Hi, the regional hospital trusts are putting out a joint tender for ride-on floor scrubber-dryers for their main corridors and concourses. I'd like us in it, at 300 machines a year. One driver, up to 100 kg, should scrub a 960 mm path and leave it dry behind him, in bends too. He needs at least 120 litres of clean water per fill, often from the hot tap at 50 °C, and the machine should be able to take a full fill back. They want two hours of cleaning on a charge from their existing 24 V, 50 A chargers, and a way to wash corners the machine can't reach.

It has to ride in their bed lifts, which have a 1,300 mm clear door and a car 2,400 mm deep, and turn round in one sweep in a 2.8 m corridor. Between buildings it should do 6 km/h, climb short 10% ramps fully laden, and cross 15 mm door sills without dragging anything. It also travels by van, so keep it under 550 kg dry with its batteries, and give the crew somewhere to strap it down. The trusts' own fitters must be able to change the wear parts and the batteries with ordinary hand tools.

The tender is mostly decided on price, so aim for a works cost of €5,500. We're a metal fabrication and assembly shop and buy our plastics in. Tooling for the whole machine has to stay within €100,000; at this volume we'd never earn back more.

## Design

**What the machine has to carry and climb**

I plan on 450 kg dry with batteries, 160 kg of water and a 100 kg driver: 710 kg. On a 10% ramp the weight pulls back with 710 × 9.81 × 0.10 = 697 N. Rolling resistance at 2% adds 139 N, so the drive must give 836 N. Indoors there will also be feet on anything that sticks out, so I allow 500 N on the end of the brush deck.

**Two brushes between the axles**

One 960 mm disc would need 960 mm of free length. Between the front wheels and the rear tyres there are only about 800 mm, and a longer wheelbase spoils the turn. Two 475 mm discs side by side, 485 mm between centres, fit easily. Their outer tufts splay 11 mm under load, which closes the gap in the middle to 1 mm and gives 969 mm at the tips. Each has a bought 24 V, 550 W gearmotor, standing upright so that it rises into the space under the seat.

**Turning in a corridor**

A driven and steered front wheel is the obvious alternative. It needs its motor and cables on the turning fork, and pulls with the lightly loaded end. I drive the rear axle instead, where 128 kg of batteries sit almost over the wheels. One bought transaxle with a differential needs one motor and one controller, where two wheel motors need two of each. The cost aim settles that.

The front fork carries two free wheels, 113 mm between centres, which roll in opposite directions when it turns. Welded pins stop it at 75°, because wheels standing square across could not be pushed from behind. The rear axle's middle then runs on a radius of 1,089 / tan 75° = 292 mm. The front bumper sweeps 1.58 m and the squeegee tip, swung out, 0.91 m on the other side, so a U-turn takes 2.49 m.

The steering column comes down inside the console, ahead of the fork. A universal joint, an upright shaft and a 15 : 60 chain link them. The 4 : 1 ratio lightens the wheel, at 300° of turn each way.

**Tanks wrapped round the batteries**

At 300 a year, an injection mould for a shell 1.2 m long would swallow the tooling budget. Rotational moulding in polyethylene needs cheap moulds, and an 8 mm wall weighs 7.6 kg/m² against 15.7 for 2 mm steel. It asks for generous radii and even walls, and holds poor tolerances.

A single clean tank round the battery well would trap its mould, so I split it into two halves, each from a two-part mould, joined by a balance hose. The recovery tank lies on top and tips back 65° on hinges to open the battery well. It has 10 mm ribbed walls, because the vacuum motor can pull 15 kPa. Over the 416 × 580 mm mouth that is about 3.5 kN on the lid, which is ribbed too.

Threaded inserts sit in bosses welded into jig-drilled holes, so mould shrinkage doesn't shift them. Hot water still stretches the tanks: 0.2 mm per metre and degree × 0.51 m × 30 K = 3 mm. The middle bolt therefore places each half, and the other two lie in slots with 8 mm each way. Three things still hold the tanks back: the seam to the nose is 1 mm wide, where the front end grows 0.2 × 0.586 × 30 = 3.5 mm, the seam between the halves is 2 mm wide, where they grow 2 × 0.2 × 0.361 × 30 = 4.3 mm towards each other, and the seat plate's front holes are round. Both seams must be widened and those holes slotted.

**A deck that floats**

Brushes fixed at a set height would skip over hollows and stall on crests. Two parallel links a side keep the deck level, and the upper pair is welded to a 30 × 3 mm cross tube so that it can't roll. A self-locking 1,500 N actuator lifts it through a lever with a long slot. Once the brushes land, the pin runs 20 mm further and leaves them the deck's own weight, about 500 N. The deck can then rise 35 mm over a crest.

With a foot 450 mm from the middle, the nearer upper link takes half the deck's weight and 500 × 715 / 529 = 676 N, about 930 N in all. That twists the tube with 930 × 233 = 217,000 N mm, or 69 MPa in shear. With the bending on top I estimate about 155 MPa, against a yield of 235.

**Drying the bends**

The squeegee is 1,164 mm across, about 100 mm wider than the scrubbed strip on each side. It trails from a pin behind the axle and swings 10° each way between springs; two stops there keep it clear of the rear tyres. Its beam, flanges and straps are stainless steel, since they stand in detergent. Two curved rubber blades close on each other at the tips, and notches in the front one let the water in. A second actuator of the same type tilts it up by 15°, which lifts the blade tips 19 mm off the floor.

**Frame and metalwork**

A 6 mm S355 plate lies on 40 × 40 × 4 mm tubes. Half the laden weight on one side rail, spread between the axles, gives 3,480 × 1,089 / 8 = 474,000 N mm. On 5,800 mm³ that is 82 MPa, without help from the plate. Fork and kingpin are S355 as well, and most other brackets are S235, laser-cut and folded, which needs no tooling. The rear wheel centres are sand-cast aluminium with the tyre cured on; 600 a year doesn't pay for a die. The footwell is a hollow moulding, so steel sleeves carry the driver's weight through it to the plate.

**Power, stopping and cables**

Four 6 V, 200 Ah blocks give 24 V and 4.8 kWh. All motors at their rating draw 113 A, behind a 150 A fuse. Key, stop button, seat switch and charge socket interlock are in series with the main contactor's coil. The brake pedal works a drum brake by cable, and its sensor also cuts the traction controller directly. Cables reach the tilting tank in a loop close to its hinges, and the suction hose has a slack bow for the squeegee's movement.

**Building and servicing**

The frame is welded and coated, then gets its axle, fork and brake pedal. Nose, bulkhead, clean tanks and console follow from above, and the lift links and deck from below. Batteries, seat, recovery tank and squeegee come last. Brushes hang on magnets. The blades are held by M4 screws, and the batteries by one clamp with two nuts on top. The kingpin housing slides on slots to tension the chain.

**Check against the brief**

- Path 960 mm: met, 969 mm at the tufts, with 1 mm in the middle that the flexing bristles have to cover.
- Dry in bends: missed at full lock, else to be tested. The brush reaches √(480² + 535²) + 242 = 960 mm from the turn's centre, the squeegee 910, so rubber side blades on the deck must lead the water inwards.
- Clean water 120 l: about 145 l estimated, of which the lower filler named below leaves 130, to be measured.
- Taking back a full fill: missed. The float shuts at an estimated 135 l, so the last 10 l of a full tank may have to wait. A lower filler must end the fill at about 130 l. Only 5 l lie between two estimates there, so both tanks must be measured before its height is fixed.
- Two hours on a charge: to be tested. With 80% of the charge used, it needs an average below 80 A; at full rating it lasts 1.4 hours at most. Gel blocks give less than their nominal charge when emptied that fast, so I need the maker's two-hour capacity, and larger blocks if the measured current is more than that allows.
- Chargers: to be tested. The socket is rated for 24 V and 50 A, but the 50 A fuse in its lead has no margin for hours at full current. It must be 63 A (50 / 0.8). We must also ask the trusts whether their chargers have a gel setting and a plug that fits.
- Corners: met, with a pump and a spray gun on about 6.5 m of coiled hose.
- Bed lift: met, 1,164 mm wide for the 1,300 mm door, and 2,010 mm long over the spray gun for the 2,400 mm car.
- U-turn in 2.8 m: met, 2.49 m.
- 6 km/h: met, 6.7 km/h at 110 rpm. At that speed full lock means 1.86² / 0.292 = 11.9 m/s² sideways, enough to tip it, so a steering sensor must slow the drive.
- 10% ramp: met on torque, 68 N m a wheel, or 73 at 500 kg dry, against a peak of 100. The rating is 37, so long ramps would overheat the motor. Clearance is missed: as the rear wheels reach the foot of the ramp, the raised blade tips, about 220 mm behind the axle, rub the floor by some 2 mm.
- 15 mm sills: to be tested. The blade tips clear them by 4 mm while the springs hold the raised squeegee centred, but a swing of 2° would drag one. For ramp and sill it must lift further, into a centring notch; the angle has to be worked out.
- 550 kg: not shown. I planned 450 kg, but adding up the pieces gives nearer 500, too close to the limit for an estimate. The parts list must be totalled with the suppliers' weights, and the first machine must be weighed.
- Strapping down: missed. The front has loops, but only for straps pulling straight down. A slanted pull would bend the loops, so the wheels need chocks, and the rear has no loops of its own. Lugs at all four corners, sized for slanted straps, must replace them.
- Hand tools: met for brushes, blades and batteries, but the recovery tank must be empty before it is tipped, so a catch that opens only with a tool, under a sign to drain the tank first, must hold it down, and the front pair of batteries, which the seat's plate overlaps by 18 mm, comes out after the rear pair.
- Works cost and tooling: not costed. The single transaxle, the rotational mouldings and the laser-cut steel serve them, but neither €5,500 nor €100,000 is shown. Before we bid, the parts list, the seven rotational moulds, the wheel pattern and the tyre mould must be priced.

The recovery tank's wall is the part I trust least. At the motor's full 15 kPa I estimate 17 MPa locally against a yield of 23, so it needs a vacuum test, warm. At 50 °C it yields nearer 14, so a relief valve must first halve the suction, which may cost drying.

You won't find these changes in the model that follows yet. We can't release it without them, the steering sensor, the tank's catch and the lugs first of all.

design.py (build123d, millimetres) builds the pieces and their assembly, and ends with product, the parts list, where each made piece names the folder of its shop programs. Its other words: bodies: what moves as one, the first standing still; joins: how the copies of a body hold; joints: a tree, each at 0 in the pose drawn; stops: copies that meet at the end of a range; loops: pins that close a linkage; couples: gears, screws, belts and cables; rolls: how it runs on the floor; springs: their two ends; cables: drawn only; order: each copy with the way it comes from, and how far; show: about six seconds of the product at work; along: threaded on before the wire is fixed; slings: cloth or cord fast to two bodies; carries: the load of its use; yearly: how many are made in a year; spec: the ratings, loads, sizes and flows of such a product; drives: what moves each axis; tools: tool points with their payload. Part 1 of 6:

FILE: design.py
"""Ride-on floor scrubber-dryer, 960 mm path. x runs to the rear from the rear axle, y to the driver's right, z up from the floor."""
import functools
import math

from build123d import *


BOTH = (-1, 1)
CUT, COMMON = Mode.SUBTRACT, Mode.INTERSECT
UP = (Align.CENTER, Align.CENTER, Align.MIN)
DOWN = (Align.CENTER, Align.CENTER, Align.MAX)


def sin(degrees):
    return math.sin(math.radians(degrees))


def cos(degrees):
    return math.cos(math.radians(degrees))


def tan(degrees):
    return math.tan(math.radians(degrees))


def plan(z):
    """Sketch plane with x and y, at that height."""
    return Plane.XY.offset(z)


def side(y):
    """Sketch plane with x and z; it is extruded toward -y."""
    return Plane.XZ.offset(-y)


def end(x):
    """Sketch plane with y and z; it is extruded toward +x."""
    return Plane.YZ.offset(x)


def mirrored(half, about=1):
    """The corners of an outline that is symmetric in its first (0) or second (1) coordinate."""
    return [*half, *[(-c[0], *c[1:]) if about == 0 else (c[0], -c[1], *c[2:]) for c in half[::-1]]]


def oblong(u0, u1, v0, v1, radius=0):
    return [(u0, v0, radius), (u1, v0, radius), (u1, v1, radius), (u0, v1, radius)]


def outline(plane, corners, inset=0):
    """A sketch through corners (u, v) or (u, v, radius), moved inward by inset."""
    if sum(a[0] * b[1] - b[0] * a[1] for a, b in zip(corners, [*corners[1:], corners[0]])) < 0:
        corners = corners[::-1]
    points, turns = [Vector(*c[:2]) for c in corners], []
    for k, corner in enumerate(corners):
        a, b = (points[k] - points[k - 1]).normalized(), (points[(k + 1) % len(points)] - points[k]).normalized()
        turn = math.atan2(a.cross(b).Z, a.dot(b))
        tip = points[k] + Vector(-a.Y - b.Y, a.X + b.X) * (inset / (1 + a.dot(b)))
        radius = max(corner[2] - inset * math.copysign(1, turn), 0) if len(corner) > 2 and corner[2] else 0
        reach = radius * math.tan(abs(turn) / 2)
        turns.append((tip - a * reach, tip + (b - a).normalized() * radius * (1 / math.cos(turn / 2) - 1), tip + b * reach))
    edges = []
    for (start, middle, stop), following in zip(turns, [*turns[1:], turns[0]]):
        if (stop - start).length > 1e-6:
            edges.append(Edge.make_three_point_arc(start, middle, stop))
        if (following[0] - stop).length > 1e-6:
            edges.append(Edge.make_line(stop, following[0]))
    return plane * Face(Wire(edges))


def strip(plane, points, thickness, radius):
    """The section of a bent sheet whose middle runs through the points; radius is the inner one."""
    points, sides = [Vector(*p) for p in points], {-1: [], 1: []}
    for k, point in enumerate(points):
        a = (point - points[k - 1] if k else points[1] - point).normalized()
        b = (points[k + 1] - point).normalized() if k < len(points) - 1 else a
        for s in BOTH:
            corner = point + Vector(-a.Y - b.Y, a.X + b.X) * (s * thickness / 2 / (1 + a.dot(b)))
            sides[s].append((corner.X, corner.Y, (radius + thickness * (s * a.cross(b).Z < 0)) * (0 < k < len(points) - 1)))
    return outline(plane, sides[1] + sides[-1][::-1])


def on(point, way=(0, 0, 1), x_dir=None):
    """A place whose z axis points that way."""
    return Plane(origin=point, x_dir=x_dir, z_dir=way).location


X, Y, Z = Vector(1, 0, 0), Vector(0, 1, 0), Vector(0, 0, 1)


def way_of(place):
    return Plane(place).z_dir


def post(start, stop, d, mode=Mode.ADD):
    """A round bar, or hole, from one point to another."""
    run = Vector(stop) - Vector(start)
    extrude(Plane(start, z_dir=run) * Face(Wire.make_circle(d / 2)), run.length, mode=mode)


def block(x0, x1, y0, y1, z0, z1, radius=0, mode=Mode.ADD):
    extrude(outline(plan(z0), oblong(x0, x1, y0, y1, radius)), z1 - z0, mode=mode)


def turned(section, mode=Mode.ADD):
    """Revolves corners (radius, z) or (radius, z, blend) about z."""
    revolve(outline(Plane.XZ, section), Axis.Z, mode=mode)


def drill(holes):
    """Holes (place, diameter, depth), each sunk along its place's -z."""
    add([Solid.make_cylinder(d / 2, depth + 2, Plane(place).offset(-depth)) for place, d, depth in holes], mode=CUT)


def bent_rod(points, radius, d, wall=0):
    """Rod or tube bent through the points."""
    with BuildPart() as rod:
        with BuildLine() as path:
            FilletPolyline(*points, radius=radius)
        with BuildSketch(Plane(points[0], z_dir=Vector(points[1]) - Vector(points[0]))):
            Circle(d / 2)
            if wall:
                Circle(d / 2 - wall, mode=CUT)
        sweep(path=path.line)
    return rod.part


def sawn(d, wall, length, holes=()):
    """A length of round tube, or of bar if the wall is 0, standing on z = 0."""
    with BuildPart() as tube:
        Cylinder(d / 2, length, align=UP)
        if wall:
            Cylinder(d / 2 - wall, length, align=UP, mode=CUT)
        if holes:
            drill(holes)
    return tube.part


def flat(plane, corners, thickness, holes=(), windows=()):
    """A laser-cut plate that lies about the plane. holes: (u, v, diameter); one of a metric screw's size is tapped."""
    with BuildPart() as plate:
        with BuildSketch(plane):
            add(outline(Plane.XY, corners))
            for window in windows:
                add(outline(Plane.XY, window), mode=CUT)
            for u, v, d in holes:
                with Locations((u, v)):
                    Circle(d / 2, mode=CUT)
        extrude(amount=thickness / 2, both=True)
    return plate.part


AT = {}  # where the copies of each piece stand
HOME = Location()


# ---------------------------------------------------------------- mouldings
# Each moulding is its skin less the same skin moved in by the wall, w. Openings are cut afterwards.
VACUUM_WALL, TANK_WALL, COVER_WALL, SHROUD_WALL = 10, 8, 5, 4
EDGE_R, ROOT_R = 8, 4  # outside edges and inside corners
FAR = 1500
RIB_W, RIB_DEPTH, RIB_SLOPE, RIB_ROOT = 110, 30, 38, 16  # moulded grooves stiffen the wide walls


def pocket(plane, corners, depth, w, root=ROOT_R):
    """A pocket with rounded floor edges, from the plane to that depth along its normal."""
    with BuildPart() as tool:
        extrude(outline(plane.offset(-w), corners, -w), depth + 2 * w)
        fillet([e for f in tool.faces().filter_by(plane) for e in f.edges()], root + w)
    return tool.part


def dish(plane, corners, depth, slope, w, above=1):
    """A shallow recess in the face on that plane, with flanks at that slope."""
    grow = w * tan(slope / 2)
    return Solid.make_loft([outline(plane.offset(-depth - w), corners, depth / tan(slope) - grow).outer_wire(),
                            outline(plane.offset(above - w), corners, -above / tan(slope) - grow).outer_wire()], True)


def ribs(plane, rows, w):
    """Grooves (middle, start, stop) that run along the plane's y axis."""
    with BuildPart() as grooves:
        add([dish(plane, oblong(u - RIB_W / 2, u + RIB_W / 2, start, stop, 48), RIB_DEPTH, RIB_SLOPE, w) for u, start, stop in rows])
        fillet(grooves.edges().group_by(Axis(plane.origin, plane.z_dir))[0], RIB_ROOT + w)
    return grooves.solids()


def ridges(part, least=40, outside=True):
    """The outside (or inside) edges at which the surface turns by more than so many degrees."""
    sides, found = {}, []
    for face in part.faces():
        for edge in face.edges():
            sides.setdefault(edge, []).append((face, edge))
    for pair in sides.values():
        if len(pair) == 2:
            (a, edge), (b, _) = pair
            point = edge.position_at(0.5)
            na, nb = a.normal_at(point), b.normal_at(point)
            if na.get_angle(nb) > least and (na.cross(nb).dot(edge.tangent_at(0.5)) > 0) == outside:
                found.append(edge)
    return found


def edge_radius(w, radius=EDGE_R, more=0.5):
    """Powder gathers in a corner, so the inside is a little rounder."""
    return radius - w + more * bool(w)


def leaning(half_width, height, lean):
    """The plane of a left side wall that is half_width out at that height and leans in toward the top."""
    return Plane((0, -half_width - height * tan(lean), 0), (1, 0, 0), (0, -cos(lean), sin(lean)))


REAR_X = 408
FLOOR_Z, SKIRT_Z, SEAT_Z, SEAM_Z, SILL_Z = 430, 298, 794, 935, 531
BODY_Y, BELT_Z = 450, 380
BODY_SIDE, BODY_CORNER = leaning(BODY_Y, BELT_Z, 2.6), 205
TANK_SIDE, TANK_CORNER = leaning(414, 940, 4.2), 198
WELL_Y, WELL_FRONT, WELL_REAR, TONGUE_Y = 312, -640, 300, 217  # the battery well
NOSE_SEAM = -776  # the lower body is a nose and two tank halves, each from a two-part mould
SEAM_GAP = 4


def across(wall, height):
    """A section square to a leaning wall: x, and the depth from the wall's face."""
    return Plane(wall.from_local_coords((0, height, 0)), (1, 0, 0), wall.y_dir)


def flank_plan(corner):
    """The rear corner is two arcs."""
    first = 68 if corner == BODY_CORNER else 45
    tips = [(REAR_X - corner + corner / cos(half) * sin(a), corner - corner / cos(half) * cos(a), corner - 6) for a, half in ((first / 2, first / 2), (45 + first / 2, 45 - first / 2))]
    return [(-FAR, 0), *tips, (REAR_X, FAR), (-FAR, FAR)]


def band(wall, corner, low, high, depth, tip, w, slope=27, wrap=76):
    """A recessed band that starts at a slanted tip on the side and runs round the rear corner."""
    run, grow = depth / tan(slope), w * tan(slope / 2)
    levels = [(low - grow - run / depth, w - 1), (low - grow + run, w + depth), (high + grow - run, w + depth), (high + grow + run / depth, w - 1)]
    hub, ramp = Vector(REAR_X - corner, corner), Vector(sin(wrap - 30), -cos(wrap - 30))
    deep, out = hub + ramp * corner * cos(30), hub + Vector(sin(wrap), -cos(wrap)) * corner
    beyond = out + (out - deep) * 0.3
    rise = Vector(tip[1] - tip[0], high - low).normalized()
    nose = wall.location * Plane((tip[0], low, 0), rise, Vector(rise.Y, -rise.X) * sin(20) + Vector(0, 0, cos(20))).location
    with BuildPart() as tool:
        extrude(outline(across(wall, levels[0][0]), [(-FAR / 2, -80), (-FAR / 2, deep.Y), (deep.X, deep.Y), (beyond.X, beyond.Y), (REAR_X + 80, -80)], -w), levels[-1][0] - levels[0][0])
        add(Solid.make_loft([outline(across(wall, h), flank_plan(corner), d).outer_wire() for h, d in levels], True), mode=CUT)
        add(Solid.make_box(FAR, 400, FAR, Plane((250 - FAR, -600, 0))).split(Plane(nose).offset(-w), Keep.BOTTOM), mode=CUT)
    return tool.part


def both_sides(tool):
    return [tool, tool.mirror(Plane.XZ)]


def off_seam(edges):
    """All but the upright edges of the butt seam between nose and tank, which stay square."""
    return [e for e in edges if not (abs(e.center().X - NOSE_SEAM) < 8 and abs(e.center().Y) > 400 and abs(e.tangent_at(0.5).Z) > 0.8)]


# Clean-water tank: two halves round the battery well.
PEAK, NOTCH, KNEE = (-272, 948), (-149, 873), (-72, SEAM_Z)
FLANK_PROFILE = [(NOSE_SEAM, SKIRT_Z), (-140, SKIRT_Z, 40), (10, 395, 210), (160, SKIRT_Z, 40), (240, SKIRT_Z, 14), (286, 342, 6), (500, 342), (500, SEAM_Z), (*KNEE, 165),
                 (*NOTCH, 5), (*PEAK, 12), (-300, 900, 45), (NOSE_SEAM, 808)]
FOOTWELL_PLAN = [(-1000, 100), (-748, 100), (-748, -280, 100), (-678, -600), (-1000, -600)]
WELL_PROFILE = [(-900, SEAT_Z), (WELL_FRONT, SEAT_Z, 14), (WELL_FRONT, 200), (WELL_REAR, 200), (WELL_REAR, 1100), (-900, 1100)]
SLOT_SECTION = [(100, 410), (-122, 410, 45), (-122, SILL_Z, 11.5), (-TONGUE_Y, SILL_Z, 5), (-TONGUE_Y, SEAM_Z + 1, 60), (-TONGUE_Y - 70, SEAM_Z + 5), (-TONGUE_Y - 70, 1100), (100, 1100)]
FRONT_PANEL, PANEL_DEPTH = [(-1000, 384), (-592, 384, 170), (112, 1060), (-1000, 1060)], 12
WAIST_BAND, HIP_BAND = (575, 788, 14, (-30, 165)), (426, 492, 11, (-425, -360))
STEP_MARK = [(-578, 314), (-382, 314), (-418, 350), (-542, 350)]
LEVEL_X, LEVEL_Z = -660, (462, 772)
FILLER_SECTION, FILLER_FACE = [(-400, 818), (-476, 818), (-452, 730), (-400, 718)], [(-612, 840), (-382, 840), (-412, 700), (-585, 700)]
SHOULDER = Plane((-300, 0, 900), (476, 0, 92), (-92, 0, 476))
CUP_WELLS = [oblong(-350, -200, -404, -328, 25), oblong(-180, -50, -400, -328, 25)]


TOP_BAND = (868, 1100, PANEL_DEPTH, (-300, -300))
WELL_WALL, WELL_RIBS = Plane((0, -WELL_Y, 0), -X, Y), [(500, 322, 770), (260, 322, 850), (110, 390, 850), (-30, 410, 900), (-170, 365, 820)]


@functools.cache
def flank_skin(w, filler):
    with BuildPart() as skin:
        extrude(outline(side(-1 - w), FLANK_PROFILE, w), 600)
        extrude(outline(across(BODY_SIDE, 100), flank_plan(BODY_CORNER), w), 1000, mode=COMMON)
        add(dish(BODY_SIDE, FRONT_PANEL, PANEL_DEPTH, 22, w), mode=CUT)
        add(band(BODY_SIDE, BODY_CORNER, *TOP_BAND, w, 22, 60), mode=CUT)
        add(pocket(plan(FLOOR_Z), FOOTWELL_PLAN, 700, w, TANK_WALL), mode=CUT)
        add(pocket(side(WELL_Y), WELL_PROFILE, 2 * WELL_Y, w, TANK_WALL), mode=CUT)
        extrude(outline(end(WELL_REAR - 50), SLOT_SECTION, -w), 300, mode=CUT)
        fillet(off_seam(ridges(skin.part)), edge_radius(w, 11))
        for recess in (WAIST_BAND, HIP_BAND):
            add(band(BODY_SIDE, BODY_CORNER, *recess, w), mode=CUT)
        add([dish(BODY_SIDE, STEP_MARK, 3, 22, w), *ribs(WELL_WALL, WELL_RIBS, w)], mode=CUT)
        if filler:
            add(dish(BODY_SIDE.offset(-PANEL_DEPTH), oblong(LEVEL_X - 16, LEVEL_X + 16, LEVEL_Z[0] - 20, LEVEL_Z[1] + 18, 14), 4, 30, w), mode=CUT)
            with BuildPart() as spout:
                extrude(outline(side(-400), FILLER_FACE, w), 100)
                extrude(outline(end(-700), FILLER_SECTION, w), 400, mode=COMMON)
                fillet(ridges(spout.part), 12 - w)
            fillet([e for e in ridges(skin.part, outside=False) if e.distance_to(spout.part) < 0.1], 3 + w)
        for well in CUP_WELLS[filler:]:
            add(dish(SHOULDER, well, 9, 33, w), mode=CUT)
    return skin.part


# Recovery tank: the seat's recess in front, and a tongue behind that carries the hinges.
RIM_Z, EAR_Z, LID_FRONT = 1260, 1390, -135
TONGUE_X, TONGUE_Z, CEILING_Z, BACK_X = WELL_REAR + 5, SILL_Z + SEAM_GAP, 966, -180
TANK_PROFILE = [(-271, 953, 14), (NOTCH[0], NOTCH[1] + 5, 14), (KNEE[0] - 2, SEAM_Z + SEAM_GAP, 169), (200, SEAM_Z + SEAM_GAP), (200, TONGUE_Z), (500, TONGUE_Z), (500, RIM_Z),
                (-98, RIM_Z, 6), (LID_FRONT - 5, 1308, 6), (LID_FRONT - 5, EAR_Z), (-206, EAR_Z)]
TANK_SECTION = mirrored([(500, 400), (500, 1264), (300, 1404)], 0)
TONGUE_CHEEK = [(-TONGUE_Y + SEAM_GAP, 400), (-TONGUE_Y + SEAM_GAP, SEAM_Z + SEAM_GAP, 64), (-600, SEAM_Z + SEAM_GAP), (-600, 400)]
SEAT_RECESS = [(-400, 400), (TONGUE_X, 400), (TONGUE_X, CEILING_Z, 20), (BACK_X, CEILING_Z, 14), (BACK_X, 1500), (-400, 1500)]
BROW_Y, BROW_Z, RECESS_Y = 252, 1352, 296
TANK_BAND = (1008, 1156, 13, (12, 165))
CHANNEL, CHANNEL_DEPTH = oblong(-136, 136, 1085, 1400, 25), 12
SUMP_PROFILE, SUMP_Y = [(-140, 690), (TONGUE_X + 40, 655), (TONGUE_X + 40, CEILING_Z + 40), (-140, CEILING_Z + 40)], (-188, 70)  # it hangs over the batteries and falls to the drain
BACK_WALL, BACK_RIBS = Plane((BACK_X, 0, 0), -Y, -X), [(y, 985, 1290) for y in (-160, 0, 160)]
MOUTH = mirrored([(-72, -290, 100), (344, -290, 120)])  # the opening under the lid


@functools.cache
def tank_skin(w):
    wall = outline(across(TANK_SIDE, 300), flank_plan(TANK_CORNER), w)
    with BuildPart() as skin:
        extrude(outline(side(600), TANK_PROFILE, w), 1200)
        for half in both_sides(Solid.extrude(wall, TANK_SIDE.y_dir * 1200)):
            add(half, mode=COMMON)
        extrude(outline(end(-600), TANK_SECTION, w), 1200, mode=COMMON)
        add(both_sides(Solid.extrude(outline(end(150), TONGUE_CHEEK, -w), (400, 0, 0))), mode=CUT)
        add(pocket(side(RECESS_Y), SEAT_RECESS, 2 * RECESS_Y, w, VACUUM_WALL), mode=CUT)
        extrude(outline(end(-400), oblong(-BROW_Y, BROW_Y, BROW_Z, 1500, 6), -w), 400, mode=CUT)
        add(dish(end(REAR_X), CHANNEL, CHANNEL_DEPTH, 33, w), mode=CUT)
        fillet(ridges(skin.part), edge_radius(w, 13, 0.7))
        add([*both_sides(band(TANK_SIDE, TANK_CORNER, *TANK_BAND, w, wrap=84)), *ribs(BACK_WALL, BACK_RIBS, w)], mode=CUT)
        with BuildPart() as sump:
            extrude(outline(side(SUMP_Y[1] - w), SUMP_PROFILE, w), SUMP_Y[1] - SUMP_Y[0] - 2 * w)
            fillet(ridges(sump.part), edge_radius(w, 16))
        fillet([e for e in ridges(skin.part, outside=False) if e.distance_to(sump.part) < 0.1], VACUUM_WALL + w)
    return skin.part


# Lid.
LID_Z, LID_TOP = RIM_Z + 6, 1388
LID_PLAN = mirrored([(-300, -396), (424, -396, 226)])
LID_PROFILE = [(-95, LID_Z, 12), (500, LID_Z), (500, 1336), (130, LID_TOP, 900), (LID_FRONT, LID_TOP, 12), (LID_FRONT, 1312, 12)]
LID_CROWN = Plane((LID_FRONT, 0, 1334), (cos(3), 0, -sin(3)), (sin(3), 0, cos(3)))
LID_SLOPE = 28
LID_FLOOR, SEAL_SEAT, SEAT_DEPTH = Plane((0, 0, LID_Z), Y, -Z), mirrored([(312, -300), (312, 366, 142)], 0), 3  # the seal's recess, and ribs against the suction
LID_RIBS = [(s * y, start, stop) for s in BOTH for y, start, stop in ((66, -62, 334), (200, -52, 318))]


@functools.cache
def lid_skin(w):
    crown_plan = [(c[0] - LID_FRONT, c[1], *[r + 10 for r in c[2:]]) for c in LID_PLAN]
    with BuildPart() as skin:
        add(Solid.make_loft([outline(LID_CROWN.offset(h), crown_plan, (h + w / cos(LID_SLOPE)) / tan(LID_SLOPE)).outer_wire() for h in (-110, 85)], True))
        extrude(outline(plan(1200), LID_PLAN, w), 300, mode=COMMON)
        extrude(outline(side(600), LID_PROFILE, w), 1200, mode=COMMON)
        add(both_sides(pocket(side(-362), [(8, 1240), (200, 1240), (165, 1292, 10), (48, 1292, 10)], 100, w)), mode=CUT)
        add(pocket(end(385), mirrored([(146, 1240), (116, 1285, 10)], 0), 100, w), mode=CUT)
        fillet(ridges(skin.part), edge_radius(w))
        add(dish(LID_FLOOR, SEAL_SEAT, SEAT_DEPTH, RIB_SLOPE, w), mode=CUT)
        add(ribs(LID_FLOOR.offset(-SEAT_DEPTH), LID_RIBS, w), mode=CUT)
    return skin.part


# Nose: footwell, skirt, roller lugs, and two cheeks between which the console is keyed.
NOSE_X, CHIN_Z = -1405, 198
NOSE_PLAN = mirrored([(-700, -BODY_Y), (-1130, -BODY_Y, 120), (NOSE_X, -329, 130)])
CHASSIS_RECESS = mirrored([(-600, -700), (-944, -700), (-944, -416), (-1128, -416), (-1372, -306)])
ROLLER_AT, LUG_Z, LUG_T = (-1222, 463), (212, 328), 31
LUG_PLAN = [(-1228, -380), (-1269, -478, 33), (-1206, -508, 33), (-1158, -410)]
CHEEK_X = (-1374, -1308)
CHEEK_SECTION = [(-120, 400), (-147, 482), (-248, 528), (-252, 400)]
BROW_FACE, BROW_DEPTH = Plane((NOSE_X, -200, 0), (sin(5), -cos(5), 0), (-cos(5), -sin(5), 0)), 8
SILL_FACE, SILL_BEVEL = Plane((-1400, 0, 400), -Y, (-cos(30), 0, sin(30))), oblong(-146, 146, -40, 90)  # the shield's panel runs out in a bevel on the nose
BROW = [(-4, 228), (260, 228), (260, 346), (5, 346), (16, 290)]


@functools.cache
def nose_skin(w):
    slope = 51
    with BuildPart() as skin:
        extrude(outline(plan(CHIN_Z + w), NOSE_PLAN, w), BELT_Z - CHIN_Z - w - w * tan(8))
        add(Solid.make_loft([outline(plan(z), NOSE_PLAN, (z - BELT_Z) * tan(16) + w / cos(16)).outer_wire() for z in (BELT_Z - w * tan(8), FLOOR_Z - w)], True))
        add(dish(Plane((0, 0, CHIN_Z), (1, 0, 0), (0, 0, -1)), CHASSIS_RECESS, SKIRT_Z - CHIN_Z, slope, w), mode=CUT)
        extrude(outline(end(-1500), mirrored([(216, 168), (150, 263, 8)], 0), -w), 250, mode=CUT)
        add(dish(SILL_FACE.offset(12), SILL_BEVEL, 12, 30, w), mode=CUT)
        split(bisect_by=end(NOSE_SEAM - 1 - w), keep=Keep.BOTTOM)
        fillet(off_seam(ridges(skin.part)), edge_radius(w))
        with BuildPart(mode=Mode.PRIVATE) as lugs:
            for z in LUG_Z:
                extrude(outline(plan(z + w), LUG_PLAN, w), LUG_T - 2 * w)
            extrude(outline(end(CHEEK_X[0] + w), CHEEK_SECTION, w), CHEEK_X[1] - CHEEK_X[0] - 2 * w)
            fillet(ridges(lugs.part), edge_radius(w))
        add(both_sides(lugs.part))
        fillet(ridges(skin.part, 58, outside=False), 2 + w)
        add(both_sides(dish(BROW_FACE, BROW, BROW_DEPTH, 33, w, 9)), mode=CUT)
    return skin.part


# Console: a shield in front of a channel that holds the steering column.
CONSOLE_Z, CONSOLE_Y, CONSOLE_STEP, CHANNEL_Y = FLOOR_Z + 3, 176, 6, 132
COLUMN_TILT, KNEE_X, KNEE_Z = 20, -1160, 812
DASH_REAR, DASH_FRONT = (-1072, 1100), (-1268, 1100 + 196 * tan(COLUMN_TILT))
CONSOLE_ROWS = [(400, -1378, 251), (850, -1366, 228), (1260, -1313, 190)]  # height, front, half width
CONSOLE_PROFILE = [(-1450, CONSOLE_Z), (KNEE_X, CONSOLE_Z), (KNEE_X, KNEE_Z), (*DASH_REAR, 10), (*DASH_FRONT, 5), (-1272, 1250), (-1450, 1250)]
CONSOLE_CROWN = mirrored([(300, 380), (300, 1138), (140, 1222, 120)], 0)
COLUMN_CHANNEL = [(-1272, 380), (-1000, 380), (-1000, 1300), (-1242, 1300), (-1242, 1130, 100), (-1272, 1020, 100)]
CHEEK_ROOM = [(-114, 395), (-144, 485.5, 10), (-290, 552), (-290, 395)]
SIDE_PANEL = [(-1258, 380), (-1000, 380), (-1000, 1046), (-1244, 1046)]
SHIELD_PANEL, SHIELD_TOP = [(156, -4), (134, 9), (92, 9)], 1152  # half width of its floor and its depth, at each row
BADGE, BADGE_SIZE = on((-1340.3, 0, 995.5), (-cos(6.6), 0, sin(6.6)), -Y), 134


def console_plan(front, half):
    return mirrored([(front, 48 - half, 30), (front + 24, -half, 9), (front + 42, -half, 14), (front + 42 + (half - CONSOLE_Y) * 0.7 + 12, -CONSOLE_Y, 10), (-1000, -CONSOLE_Y)])


@functools.cache
def console_skin(w):
    with BuildPart() as skin:
        loft([outline(plan(z), console_plan(front, half), w) for z, front, half in CONSOLE_ROWS])
        extrude(outline(side(300), CONSOLE_PROFILE, w), 600, mode=COMMON)
        extrude(outline(end(-1500), CONSOLE_CROWN, w), 600, mode=COMMON)
        add(pocket(side(CHANNEL_Y), COLUMN_CHANNEL, 2 * CHANNEL_Y, w), mode=CUT)
        add(both_sides(pocket(end(-1500), CHEEK_ROOM, 1504 + CHEEK_X[1], w)), mode=CUT)
        add(both_sides(dish(side(-CONSOLE_Y), SIDE_PANEL, CONSOLE_STEP, 27, w)), mode=CUT)
        fillet(ridges(skin.part), edge_radius(w, more=0.2))
        with BuildPart(mode=CUT):
            loft([outline(plan(z), mirrored([(front + depth, half), (front + depth - 16, half + 30)]), -w) for (z, front, _), (half, depth) in zip(CONSOLE_ROWS, SHIELD_PANEL)])
            split(bisect_by=Plane((-1331, 0, SHIELD_TOP), z_dir=(-cos(18), 0, -sin(18))).offset(-w))
        add(dish(Plane(BADGE).offset(0.8), oblong(*[s * (BADGE_SIZE / 2 + 4) for s in BOTH * 2], 10), 0.8, 20, w), mode=CUT)
    return skin.part


# Deck shroud, drawn for the left side about the middle of the deck.
SHROUD_Z, SHROUD_BELT, SHROUD_TOP, SHROUD_IN = 104, 176, 222, -352
SHROUD_PLAN = mirrored([(305, -150), (305, -468, 14), (160, -548, 200)], 0)
DECK_ROLLER_AT, LEDGE_Z = (158, -526), 138


@functools.cache
def shroud_skin(w):
    slope = 28
    with BuildPart() as skin:
        extrude(outline(plan(SHROUD_Z + w), SHROUD_PLAN, w), SHROUD_TOP - SHROUD_Z - 2 * w)
        split(bisect_by=side(SHROUD_IN - w), keep=Keep.TOP)
        facets = mirrored([(700, 300), (160 + 3 * 145, -548 + 3 * 80), (160, -548, 200)], 0)
        add(Solid.make_loft([outline(plan(SHROUD_BELT + h), facets, (h + w / cos(slope)) / tan(slope)).outer_wire() for h in (-90, 60)], True), mode=COMMON)
        for s in BOTH:
            x, y = s * DECK_ROLLER_AT[0], DECK_ROLLER_AT[1]
            add(pocket(plan(LEDGE_Z), oblong(x - 44, x + 44, y - 100, y + 44, 38), 200, w, 3), mode=CUT)
        fillet(ridges(skin.part), edge_radius(w, 7))
        ramp = Plane((0, -548, SHROUD_BELT), (1, 0, 0), (0, sin(slope), -cos(slope)))
        for s in BOTH:
            add(dish(ramp, oblong(s * 42 - 19, s * 42 + 19, -76, -8), 10, 38, -w))
    return skin.part


# ---------------------------------------------------------------- standard parts
PITCH = {3: 0.5, 4: 0.7, 5: 0.8, 6: 1, 8: 1.25, 10: 1.5, 12: 1.75, 20: 2.5}
CLEAR = {3: 3.4, 4: 4.5, 5: 5.5, 6: 6.6, 8: 9, 10: 11, 20: 21}
HEXAGON = {5: (8, 3.5, 4.7), 6: (10, 4, 5.2), 8: (13, 5.3, 6.8), 10: (16, 6.4, 8.4), 20: (30, 12.5, 18), 22: (27, 0, 5), 40: (50, 0, 7)}  # across flats, head, nut
BUTTON = {3: (5.7, 1.65, 2), 4: (7.6, 2.2, 2.5), 5: (9.5, 2.75, 3), 6: (10.5, 3.3, 4), 8: (14, 4.4, 5), 10: (17.5, 5.5, 6)}  # head's width and height, key
CAP = {8: (13, 8, 6)}  # head's width and height, key
INSERT, KNURL = {5: (8, 13), 6: (9, 13), 8: (11, 14)}, 0.5  # pocket, length; the knurl stands so much over the pocket, and melts into it
BOSS_WALL, PIN_TIP = 4.5, 1.5
NYLON = {5: 1.5, 8: 2.4, 10: 3, 20: 6}  # a lock nut's collar
RIVET_NUT = {6: (9, 15), 8: (11, 17)}  # outside, length; the collar that setting raises behind the sheet is left off
WASHER = {8: (8.4, 16, 1.6), 10: (10.5, 20, 2)}  # ISO 7089
LARGE_WASHER, THICK_WASHER = (8.4, 24, 2), (8.4, 21, 4)  # ISO 7093, DIN 7349
SPACER_TUBE = (14, 2.5)  # M8 screws clamp hollow walls and tubes through a length of it; in steel tubes it is welded and dressed flush
PIVOT_D, PIVOT_HOLE, PIVOT_SEAT = 12, 12.3, 10  # shoulder screws. The seat is tapped, so that the lock nut behind it doesn't draw the shoulder into the plate
BUSH_D, BUSH_FLANGE, BUSH_ROOM = 14, (20, 1), 1.5  # the links and the yoke turn in plastic bushes; the room is for the flange and its play
PORT_D, GROMMET_H, KNOB_H = 20, 2.5, 24


def hexagon(flats, z, height, mode=Mode.ADD):
    extrude(outline(plan(z), [(flats / 2 / cos(30) * cos(a), flats / 2 / cos(30) * sin(a)) for a in range(0, 360, 60)]), height, mode=mode)


def make_bolt(d, length):
    with BuildPart() as bolt:
        hexagon(HEXAGON[d][0], 0, HEXAGON[d][1])
        Cylinder(d / 2, length, align=DOWN)
    return bolt.part


def make_button_screw(d, length):
    wide, high, key = BUTTON[d]
    with BuildPart() as screw:
        turned([(0, -length), (d / 2, -length), (d / 2, 0), (wide / 2, 0), (wide / 2, high * 0.25), (wide * 0.36, high * 0.75), (wide * 0.22, high), (0, high)])
        hexagon(key * 0.9, high * 0.4, high, CUT)
    return screw.part


def make_cap_screw(d, length):
    wide, high, key = CAP[d]
    with BuildPart() as screw:
        turned([(0, -length), (d / 2, -length), (d / 2, 0), (wide / 2, 0), (wide / 2, high), (0, high)])
        hexagon(key, high / 2, high, CUT)
    return screw.part


def make_nut(d, locking=False):
    with BuildPart() as nut:
        hexagon(HEXAGON[d][0], 0, HEXAGON[d][2])
        if locking:
            Cylinder(HEXAGON[d][0] * 0.45, HEXAGON[d][2] + NYLON[d], align=UP)
        Cylinder(d / 2, 60, mode=CUT)
    return nut.part


def make_ring(bore, outside, height):
    return sawn(outside, (outside - bore) / 2, height)


def make_insert(d):
    outside, length = INSERT[d]
    with BuildPart() as insert:
        Cylinder(outside / 2, length, align=DOWN)
        Cylinder(d / 2, length - 1.5, align=DOWN, mode=CUT)
    return insert.part


def make_boss(d):
    """A blind plug for an insert. It is spun into a hole 0.3 under its size, and welds itself to the whole wall."""
    pocket, floor = INSERT[d][0] / 2, -INSERT[d][1] - 1
    radius, tip = pocket + BOSS_WALL, floor - BOSS_WALL
    with BuildPart() as boss:
        turned([(0, tip), (radius - 1, tip), (radius, tip + 1), (radius, 0), (pocket, 0), (pocket, floor), (0, floor)])
    return boss.part


def make_rivet_nut(d):
    with BuildPart() as nut:
        turned(oblong(d / 2, RIVET_NUT[d][0] / 2, -RIVET_NUT[d][1], 0))
    return nut.part


def make_shoulder_screw(length, shoulder=PIVOT_D, d=10, thread=8):
    """z = 0 is the face on which the shoulder seats."""
    with BuildPart() as screw:
        turned([(0, -thread), (d / 2, -thread), (d / 2, 0), (shoulder / 2, 0), (shoulder / 2, length), (shoulder / 2 + 3, length), (shoulder / 2 + 3, length + 7), (0, length + 7)])
        hexagon(shoulder / 2, length + 3, 5, CUT)
    return screw.part


def make_bush():
    """z = 0 is the face of the plate that it lines."""
    flange, thick = BUSH_FLANGE
    with BuildPart() as bush:
        turned([(PIVOT_D / 2 + 0.05, -LUG_PLATE), (BUSH_D / 2 - 0.4, -LUG_PLATE), (BUSH_D / 2, 1 - LUG_PLATE), (BUSH_D / 2, 0), (flange / 2, 0), (flange / 2, thick), (PIVOT_D / 2 + 0.05, thick)])
    return bush.part


def make_threaded_rod(d, length):
    with BuildPart() as rod:
        Cylinder(d / 2, length, align=DOWN)
    return rod.part


def edging(corners, *layers):
    """A ring of rubber profile on the edge of an opening. Each layer is its reach beyond the edge, its bottom and its top."""
    with BuildPart() as ring:
        for reach, low, high in layers:
            extrude(outline(plan(low), corners, -reach), high - low)
        extrude(outline(plan(-50), corners, 3), 100, mode=CUT)
    return ring.part


def make_star_knob(size, arms, d, stud):
    """With a stud of that length, or tapped right through if it is 0."""
    with BuildPart() as knob:
        Cylinder(size * 0.2, KNOB_H, align=UP)
        with BuildSketch(plan(KNOB_H - 13)):
            with PolarLocations(size * 0.19, arms):
                SlotOverall(size * 0.62, size * 0.26)
        extrude(amount=13)
        if stud:
            Cylinder(d / 2, stud, align=DOWN)
        else:
            Cylinder(d / 2, KNOB_H, align=UP, mode=CUT)
    return knob.part


def make_roller(d, width, hub, pin=10):
    rim, bore = (hub - width) / 2, pin / 2 + 0.15
    with BuildPart() as roller:
        turned([(bore, 0), (10, 0), (10, rim + 3), (d * 0.36, rim + 3), (d * 0.38, rim), (d / 2, rim, 6), (d / 2, rim + width, 6), (d * 0.38, rim + width), (d * 0.36, rim + width - 3),
                (10, rim + width - 3), (10, hub), (bore, hub)])
    return roller.part


def make_key(length):
    with BuildPart() as key:
        block(8.5, 15.5, -3.98, 3.98, 0, length)  # h9
    return key.part


SPRING_WIRE, SPRING_D, SPRING_FITTED, SPRING_FREE, SPRING_COILS = 1.8, 14, 79, 62, 22
ANCHOR_D, ANCHOR_L = 6, 30


def make_spring():
    return sawn(SPRING_D, SPRING_WIRE, SPRING_FITTED)


def make_spring_anchor():
    with BuildPart() as anchor:
        turned([(0, -6), (3, -6), (3, 0), (5, 0), (5, 3), (ANCHOR_D / 2, 3), (ANCHOR_D / 2, ANCHOR_L - 2), (5, ANCHOR_L - 2), (5, ANCHOR_L), (0, ANCHOR_L)])
    return anchor.part


# ---------------------------------------------------------------- chassis, a welded frame
PLATE_T, LUG_PLATE = 6, 8
PLATE_Z = SKIRT_Z - PLATE_T
RAIL, RAIL_WALL, RAIL_Y, RAIL_X, CROSS_X = 40, 4, 310, (-1120, 280), (-940, -350, 40)
FORK_BEAM_Y, FORK_BEAM_L = 148, 300  # two beams carry the kingpin, just clear of the turning fork
RAIL_Z = PLATE_Z - RAIL / 2
KING_X, CHAIN_CENTRES = -1089, 148.3
SHAFT_X = KING_X - CHAIN_CENTRES
DECK_X, BRUSH_Y, MOTOR_OFFSET = -480, 242.5, 75
LINK_X, LINK_Z, LINK_RUN, LINK_DROP, POST_Y = -880, (165, 235), 280, 20, 274
LIFT_X = LINK_X + LINK_RUN
SQUEEGEE_ACTUATOR_X, ACTUATOR_TOP, BRACKET_Y = 226, 470, 27.5
PEDAL_X, PEDAL_Y = -1150, -237.75
BULKHEAD_X, BATTERY_X, PUMP_AT, FEED_AT, LOOM_AT = -300, -32, (235, -170), (-700, 135), (-815, 85)
WELL_HOLE, MOTOR_HOLE, SOUNDER_HOLE, RISER_AT = (-600, 85), (-255, 160), (262, -70), (-1190, 55)
LOOM_HOLE, PIPE_HOLE, EXHAUST_AT, BREATHER_AT = 44, 60, (244, 125), (200, 233)
VALVE_X, VALVE_Y, VALVE_Z, VALVE_T, PIPE_THREAD = -885, -140, 198, 5, 20.955  # G1/2
VALVE_SCREWS = [(VALVE_X + 27, VALVE_Y + v) for v in (32, 56)]
SOUNDERS, SOUNDER_EAR = [(245, -173), (245, 65)], 27
SOUNDER_SCREWS = [(x + s * SOUNDER_EAR, y) for x, y in SOUNDERS for s in BOTH]
HOOP_X, HOOP_Z, HOOP_BOLT = 205, 270, 28
TANK_BOLTS, TANK_SLOT = [(-700, 200), (-190, 362), (200, 362)], 8  # the middle bolt places the tank; the others have slots for its shrinkage and its growth in warm water
LEDGE_X, LEDGE_Y, TAB_Y = (-655, -305), 385, 400  # the plate reaches out under the water's weight
NOSE_BOLTS = [(-820, s * 240) for s in BOTH]
STAND_BOLTS = [(x, s * 100) for x in (-1245, -1185) for s in BOTH]
HOUSING_R, KEY_HOLE = 55, 9  # with the fork turned 45 degrees, a long key reaches two of the housing's screws, between the wheels and through the sprocket
HOUSING_BOLTS = [(KING_X + HOUSING_R * cos(a), HOUSING_R * sin(a)) for a in range(45, 360, 90)]
CHAIN_TAKE_UP = (-1, 4)  # the kingpin's housing slides so far on slots, to tension the chain
BULKHEAD_BOLTS = [(BULKHEAD_X - 20, s * 240) for s in BOTH]
TIE_BOLTS = [(BATTERY_X + s * 203, 0) for s in BOTH]
PUMP_BOLTS = [(PUMP_AT[0], PUMP_AT[1] + s * 72) for s in BOTH]
UNIT_BOLTS = 45  # UCFL204: bolts 90 apart
STEER_LOCK, STOP_R = 75, 71  # the rear wheels drive, so the front ones never stand square across
STOP_D, STOP_L, STOP_SUNK, STOP_HOLE = 12, 16, 5, 12.2  # each stop pin is welded into a hole
STOP_ANGLE = STEER_LOCK + 2 * math.degrees(math.asin(STOP_D / 2 / STOP_R))
LOCK_STOPS = [(KING_X + STOP_R * cos(STOP_ANGLE), s * STOP_R * sin(STOP_ANGLE)) for s in BOTH]


def slot(x, y, travel, width):
    """The corners of a slot in which a bolt travels along x."""
    return oblong(x + travel[0] - width / 2, x + travel[1] + width / 2, y - width / 2, y + width / 2, width / 2)


def make_chassis_plate():
    edge = RAIL_Y + RAIL / 2
    ledges = [(*LEDGE_X, LEDGE_Y), *[(x - 32, x + 32, TAB_Y) for x, _ in TANK_BOLTS[1:]]]
    tabs = [c for start, stop, y in ledges for c in ((start - 4, edge, 6), (start, y, 12), (stop, y, 12), (stop + 4, edge, 6))]
    holes = [(KING_X, 0, 62), (SHAFT_X, 0, 44), (*FEED_AT, 44), (*EXHAUST_AT, PIPE_HOLE), *[(*p, PORT_D) for p in (SOUNDER_HOLE, BREATHER_AT)], *[(*p, LOOM_HOLE) for p in (LOOM_AT, WELL_HOLE, MOTOR_HOLE)]]
    holes += [(*p, CLEAR[8]) for p in mirrored(TANK_BOLTS[1:2]) + NOSE_BOLTS + TIE_BOLTS + STAND_BOLTS + BULKHEAD_BOLTS]
    holes += [(*p, 6) for p in PUMP_BOLTS] + [(*p, 5) for p in SOUNDER_SCREWS + VALVE_SCREWS] + [(*p, STOP_HOLE) for p in LOCK_STOPS] + [(SHAFT_X, s * UNIT_BOLTS, CLEAR[10]) for s in BOTH]
    windows = [oblong(DECK_X - 90, DECK_X + 100, s * (BRUSH_Y - MOTOR_OFFSET) - 72, s * (BRUSH_Y - MOTOR_OFFSET) + 72, 40) for s in BOTH]
    windows += [oblong(x - 36, x + 40, -21.5, 21.5, 12) for x in (LIFT_X, SQUEEGEE_ACTUATOR_X)] + [oblong(PEDAL_X - 22, PEDAL_X + 18, PEDAL_Y - 8, PEDAL_Y + 8, 4)]
    windows += [oblong(-190, 0, s * 140 - 100, s * 140 + 100, 30) for s in BOTH]
    windows += [slot(*p, (-TANK_SLOT, TANK_SLOT), 11) for p in mirrored(TANK_BOLTS[::2])] + [slot(*p, CHAIN_TAKE_UP, CLEAR[8]) for p in HOUSING_BOLTS]
    return flat(plan(PLATE_Z + PLATE_T / 2), mirrored([(-1284, 246, 20), (-1104, edge), *tabs, (RAIL_X[1] + 4, edge, 10)]), PLATE_T, holes, windows)


def box_tube(length, holes=()):
    with BuildPart() as tube:
        with BuildSketch(Plane.YZ):
            RectangleRounded(RAIL, RAIL, 1.5 * RAIL_WALL)
            RectangleRounded(RAIL - 2 * RAIL_WALL, RAIL - 2 * RAIL_WALL, 0.5 * RAIL_WALL, mode=CUT)
        extrude(amount=length)
        if holes:
            drill(holes)
    return tube.part


RAIL_HOLES = [(on((HOOP_X - RAIL_X[0] + s * HOOP_BOLT, RAIL / 2, HOOP_Z - RAIL_Z), Y), SPACER_TUBE[0] + 0.2, RAIL) for s in BOTH]
CROSS_L = 2 * RAIL_Y - RAIL


def make_side_rail():
    return box_tube(RAIL_X[1] - RAIL_X[0], RAIL_HOLES)


def make_cross_rail():
    return box_tube(CROSS_L)


def make_fork_beam():
    return box_tube(FORK_BEAM_L)


JACK_Z, BRACE_D, BRACE_Z = 132, 10, 150  # the machine is jacked up on a post behind each rear wheel
JACK_L, BRACE_L = RAIL_Z - RAIL / 2 - JACK_Z, (PLATE_Z - BRACE_Z) / sin(45)


def make_jack_post():
    return box_tube(JACK_L)


def make_post_brace():
    with BuildPart() as brace:
        post((-BRACE_D, 0, 0), (BRACE_L + BRACE_D, 0, 0), BRACE_D)
        extrude(outline(plan(-BRACE_D), [(BRACE_D, -BRACE_D), (BRACE_L - BRACE_D, -BRACE_D), (BRACE_L + BRACE_D, BRACE_D), (-BRACE_D, BRACE_D)]), 2 * BRACE_D, mode=COMMON)
    return brace.part


COUPLING_AT, COUPLING_T = Vector(292, -323, 312), 4


def make_coupling_tab():
    x, _, z = COUPLING_AT
    return flat(side(0), [(x - 34, SKIRT_Z), (x + 14, SKIRT_Z, 6), (x + 14, z + 14, 12), (x - 10, z + 14, 8)], COUPLING_T, [(x, z, CLEAR[8])])


def make_rail_sleeve():
    return sawn(*SPACER_TUBE, RAIL)


LEG_Z, LEG_BOLTS = 120, (-942, -904)


def make_link_post():
    corners = [(-916, PLATE_Z), (-852, PLATE_Z), (-852, 140, 20), (-885, LEG_Z - 18, 10), (-962, LEG_Z - 18, 10), (-962, 150, 10), (-916, 230, 20)]
    return flat(side(0), corners, LUG_PLATE, [(LINK_X, z, PIVOT_SEAT) for z in LINK_Z] + [(x, LEG_Z, 8) for x in LEG_BOLTS])


AXLE_Z, SADDLE_Z, SADDLE_BOLT = 162.5, 196, 44


def make_axle_bracket():
    top, middle = RAIL_Z - RAIL / 2, SADDLE_Z + LUG_PLATE / 2
    with BuildPart() as bracket:
        extrude(strip(side(RAIL / 2 - 4), [(-82, top), (-82, middle), (82, middle), (82, top)], LUG_PLATE, 12), RAIL - 8)
        drill([(on((s * SADDLE_BOLT, 0, SADDLE_Z + LUG_PLATE)), CLEAR[10], LUG_PLATE) for s in BOTH])
    return bracket.part


YOKE_PIVOT, YOKE_Y = (110, 130), 66


def make_squeegee_hanger():
    x, z = YOKE_PIVOT
    return flat(side(0), [(66, PLATE_Z), (x - 20, z - 20, 16), (x + 20, z - 20, 16), (200, PLATE_Z)], LUG_PLATE, [(x, z, BUSH_D)])


def clevis_side(hole):
    """Each actuator hangs between two of these."""
    return flat(side(0), [(-32, SKIRT_Z), (32, SKIRT_Z), (17, ACTUATOR_TOP + 18, 15), (-17, ACTUATOR_TOP + 18, 15)], LUG_PLATE, [(0, ACTUATOR_TOP, hole)])


def make_actuator_bracket():
    return clevis_side(PIVOT_SEAT)


def make_actuator_cheek():
    return clevis_side(PIVOT_HOLE)


def make_stop_pin():
    return sawn(STOP_D, 0, STOP_L)


TIE_LOOP, TIE_LOOP_R, TIE_LOOP_D = [(-30, 0, 282), (-22, 0, 95), (22, 0, 95), (30, 0, 282)], 21, 10


def make_tie_down_loop():
    return bent_rod(TIE_LOOP, TIE_LOOP_R, TIE_LOOP_D)


def make_valve_bracket():
    """Valve, strainer and solenoid are screwed together on it at the bench, and come off with it."""
    front, rear, top = VALVE_X - 22, VALVE_X + 38, PLATE_Z - VALVE_T / 2
    with BuildPart() as bracket:
        extrude(strip(end(front), [(VALVE_Y, VALVE_Z - 22), (VALVE_Y, top), (VALVE_Y + 68, top)], VALVE_T, 8), rear - front)
        extrude(outline(side(VALVE_Y + 100), [(front, SKIRT_Z), (front, VALVE_Z - 22, 18), (VALVE_X + 22, VALVE_Z - 22, 18), (rear, top - 30), (rear, SKIRT_Z)]), 200, mode=COMMON)
        drill([(on((VALVE_X, VALVE_Y + VALVE_T / 2, VALVE_Z), Y), 21.5, VALVE_T)] + [(Pos(*p, PLATE_Z), CLEAR[5], VALVE_T) for p in VALVE_SCREWS])
    return bracket.part


BATTERY, BATTERY_GAP, TRAY_T = (180, 260, 275), 4, 2  # blocks scatter by 2 mm, and swell
TRAY_X, TRAY_Y = [size + BATTERY_GAP / 2 + 3 + TRAY_T / 2 for size in BATTERY[:2]]


def make_battery_tray():
    with BuildPart() as tray:
        for plane, half, length in ((side(TRAY_Y - 8), TRAY_X, TRAY_Y - 8), (end(8 - TRAY_X), TRAY_Y, TRAY_X - 8)):
            extrude(strip(plane, [(-half, 50), (-half, TRAY_T / 2), (half, TRAY_T / 2), (half, 50)], TRAY_T, 2), 2 * length)
    return tray.part


AT |= {
    "Chassis plate": [HOME],
    "Side rail": [Pos(RAIL_X[0], s * RAIL_Y, RAIL_Z) for s in BOTH],
    "Cross rail": [Location((x, -CROSS_L / 2, RAIL_Z), (0, 0, 90)) for x in CROSS_X],
    "Fork beam": [Pos(CROSS_X[0] - RAIL / 2 - FORK_BEAM_L, s * FORK_BEAM_Y, RAIL_Z) for s in BOTH],
    "Link post": [Pos(0, s * POST_Y) for s in BOTH],
    "Axle bracket": [Pos(0, s * RAIL_Y) for s in BOTH],
    "Squeegee hanger": [Pos(0, s * (YOKE_Y + BUSH_ROOM + LUG_PLATE / 2)) for s in BOTH],
    **{name: [Pos(x, s * BRACKET_Y) for x in (LIFT_X, SQUEEGEE_ACTUATOR_X)] for s, name in zip(BOTH, ("Actuator cheek", "Actuator bracket"))},
    "Jack post": [Location((HOOP_X, s * RAIL_Y, JACK_Z), (0, -90, 0)) for s in BOTH],
    "Post brace": [on((HOOP_X, s * (RAIL_Y - RAIL / 2), BRACE_Z), s * X, (0, -s * cos(45), sin(45))) for s in BOTH],
    "Coupling tab": [Pos(0, COUPLING_AT.Y - COUPLING_T / 2)],
    "Stop pin": [Pos(*p, PLATE_Z + STOP_SUNK - STOP_L) for p in LOCK_STOPS],
    "Tie-down loop": [Pos(-1082, s * (RAIL_Y + RAIL / 2 + TIE_LOOP_D / 2)) for s in BOTH],
    "Battery tray": [Pos(BATTERY_X, 0, SKIRT_Z)],
}

# ---------------------------------------------------------------- bumpers
TUBE_D, TUBE_WALL, LEG_WALL, TUBE_R, COPE = 25, 2, 3, 38, 6
BUMPER_X, BUMPER_Z, BALL_D = -1434, 203, 36
LEG_Y = POST_Y + LUG_PLATE / 2 + TUBE_D / 2
BUMPER_PATH = [(-1328, -472, BUMPER_Z), (BUMPER_X, -345, BUMPER_Z), (BUMPER_X, 345, BUMPER_Z), (-1328, 472, BUMPER_Z)]
LEG_PATH = [(BUMPER_X, 0, BUMPER_Z - COPE), (BUMPER_X, 0, LEG_Z), (LEG_BOLTS[1] + 18, 0, LEG_Z)]
LEG_HOLES = [(on((x, TUBE_D / 2, LEG_Z), Y), SPACER_TUBE[0] + 0.2, TUBE_D) for x in LEG_BOLTS] + [(on((BUMPER_X, 20, BUMPER_Z), Y), TUBE_D, 40)]
BAR_X, BAR_L = BUMPER_X + TUBE_R + 13, 2 * (LEG_Y - COPE)
BAR_HOLES = [(on((20, 0, z), X), TUBE_D, 40) for z in (-COPE, BAR_L + COPE)]
FOOT_T = 5
HOOP_PATH = [(x, y, HOOP_Z) for x, y in mirrored([(HOOP_X, -RAIL_Y - RAIL / 2 - FOOT_T), (HOOP_X, -418), (466, -392)])]


def make_bumper_rail():
    return bent_rod(BUMPER_PATH, TUBE_R, TUBE_D, TUBE_WALL)


def make_bumper_leg():
    with BuildPart() as leg:
        add(bent_rod(LEG_PATH, TUBE_R, TUBE_D, LEG_WALL))
        drill(LEG_HOLES)
    return leg.part


def make_leg_sleeve():
    return sawn(*SPACER_TUBE, TUBE_D)


def make_bumper_bar():
    return sawn(TUBE_D, TUBE_WALL, BAR_L, BAR_HOLES)

def make_ball_end():
    with BuildPart() as ball:
        with Locations((0, 0, 12)):
            Sphere(BALL_D / 2)
        split(bisect_by=Plane.XY)
    return ball.part


def make_rear_hoop():
    return bent_rod(HOOP_PATH, TUBE_R, TUBE_D, TUBE_WALL)


def make_hoop_foot():
    return flat(side(0), oblong(-42, 42, -18, 18, 6), FOOT_T, [(s * HOOP_BOLT, 0, CLEAR[8]) for s in BOTH])


AT |= {
    "Bumper rail": [HOME], "Rear hoop": [HOME],
    "Bumper leg": [Pos(0, s * LEG_Y) for s in BOTH],
    "Bumper bar": [on((BAR_X, -BAR_L / 2, LEG_Z), Y, X)],
    "Ball end": [on(a, Vector(a) - Vector(b)) for a, b in (BUMPER_PATH[:2], BUMPER_PATH[:1:-1])],
    "Bumper bolt": [on((x, s * (LEG_Y + TUBE_D / 2), LEG_Z), s * Y) for s in BOTH for x in LEG_BOLTS],
    "Leg sleeve": [on((x, s * (LEG_Y - TUBE_D / 2), LEG_Z), s * Y) for s in BOTH for x in LEG_BOLTS],
    "Rail sleeve": [on((HOOP_X + k * HOOP_BOLT, s * (RAIL_Y - RAIL / 2), HOOP_Z), s * Y) for s in BOTH for k in BOTH],
    "Hoop foot": [Pos(HOOP_X, s * (RAIL_Y + RAIL / 2 + FOOT_T / 2), HOOP_Z) for s in BOTH],
    "Hoop bolt": [on((HOOP_X + k * HOOP_BOLT, s * (RAIL_Y - RAIL / 2), HOOP_Z), -s * Y) for s in BOTH for k in BOTH],
}

# ---------------------------------------------------------------- front fork and steering; chain, shafts, bearings and stand
FRONT_D, FRONT_W, FRONT_Y, SPACER_L = 250, 85, 56.5, 32
FORK_IN, CROWN_Z, CHAIN_Z, SPROCKET_T = 108, 256, 276, 5
KING_BEARING = (35, 72, 27)  # 3207
WHEEL_BEARING = (20, 47, 14, 28.6)  # 6204, and its inner ring's outside
CHAIN_PITCH, CHAIN_ROLLER, CHAIN_LINKS, TEETH = 9.525, 6.35, 72, (15, 60)  # 06B-1
KING_TOP = SKIRT_Z + KING_BEARING[2]
KINGPIN = [(15, CROWN_Z), (15, CROWN_Z + LUG_PLATE), (28, CROWN_Z + LUG_PLATE), (28, CHAIN_Z - SPROCKET_T / 2), (22, CHAIN_Z - SPROCKET_T / 2), (22, SKIRT_Z),
           (17.5, SKIRT_Z), (17.5, KING_TOP - 1.5), (16.5, KING_TOP - 0.5), (10, KING_TOP - 0.5), (10, KING_TOP + 29.5), (8.5, KING_TOP + 31)]
HOUSING = (65, 10, 44, 34, 31)  # flange radius and thickness, body radius and height, shoulder's bore radius
HOUSING_HOLES = [(on((x - KING_X, y, HOUSING[1])), 8, HOUSING[1]) for x, y in HOUSING_BOLTS]


def make_fork():
    y, z = FORK_IN + LUG_PLATE / 2, CROWN_Z + LUG_PLATE / 2
    with BuildPart() as fork:
        extrude(strip(end(-45), [(-y, 90), (-y, z), (y, z), (y, 90)], LUG_PLATE, 15), 90)
        extrude(outline(side(150), mirrored([(45, 300), (45, 200), (26, FRONT_D / 2 - 30, 22)], 0)), 300, mode=COMMON)
        post((0, -150, FRONT_D / 2), (0, 150, FRONT_D / 2), 20.4, CUT)
        post((0, 0, CROWN_Z), (0, 0, 300), 30.3, CUT)
    return fork.part


def make_kingpin():
    with BuildPart() as pin:
        turned([(0, CROWN_Z), *KINGPIN, (0, KINGPIN[-1][1])])
    return pin.part


def make_kingpin_housing():
    flange, thick, body, high, shoulder = HOUSING
    seat, deep = KING_BEARING[1] / 2, KING_BEARING[2]
    with BuildPart() as housing:
        turned([(seat + 0.5, 0), (flange, 0), (flange, thick), (body, thick), (body, high - 1), (body - 1, high), (shoulder, high), (shoulder, deep), (seat, deep), (seat, 0.5)])
        drill(HOUSING_HOLES)
    return housing.part


def pitch_radius(teeth):
    return CHAIN_PITCH / 2 / sin(180 / teeth)


CHAIN_LEAN = math.degrees(math.asin((pitch_radius(TEETH[1]) - pitch_radius(TEETH[0])) / CHAIN_CENTRES))
CHAIN_RUN, CHAIN_WRAP = CHAIN_CENTRES * cos(CHAIN_LEAN) / CHAIN_PITCH, TEETH[1] * (0.5 + CHAIN_LEAN / 180)  # in pitches


def toothed(teeth, first):
    """A sprocket's outline: roller seats between straight flanks, the first at that angle."""
    r, seat, flank, top = pitch_radius(teeth), CHAIN_ROLLER / 2 + 0.05, 22, 2
    root = seat / sin(flank)
    gap = [(r + top, -(root + top) * tan(flank), 0), (r - root, 0, seat), (r + top, (root + top) * tan(flank), 0)]
    return [(*tuple(Vector(u, v).rotate(Axis.Z, first + 360 * k / teeth))[:2], blend) for k in range(teeth) for u, v, blend in gap]


def make_fork_sprocket():
    return flat(plan(0), toothed(TEETH[1], 90 + CHAIN_LEAN + CHAIN_RUN * 360 / TEETH[1]), SPROCKET_T, [(0, 0, 44.3), (STOP_R, 0, STOP_HOLE), *[(s * HOUSING_R, 0, KEY_HOLE) for s in BOTH]])


def make_pinion():
    with BuildPart() as pinion:
        extrude(outline(plan(0), toothed(TEETH[0], 90 + CHAIN_LEAN)), SPROCKET_T / 2, both=True)
        Cylinder(16, 20, align=UP)
        Cylinder(SHAFT_D / 2, 60, mode=CUT)
        post((0, -20, PINION_PIN), (0, 20, PINION_PIN), PIN_D, CUT)
    return pinion.part
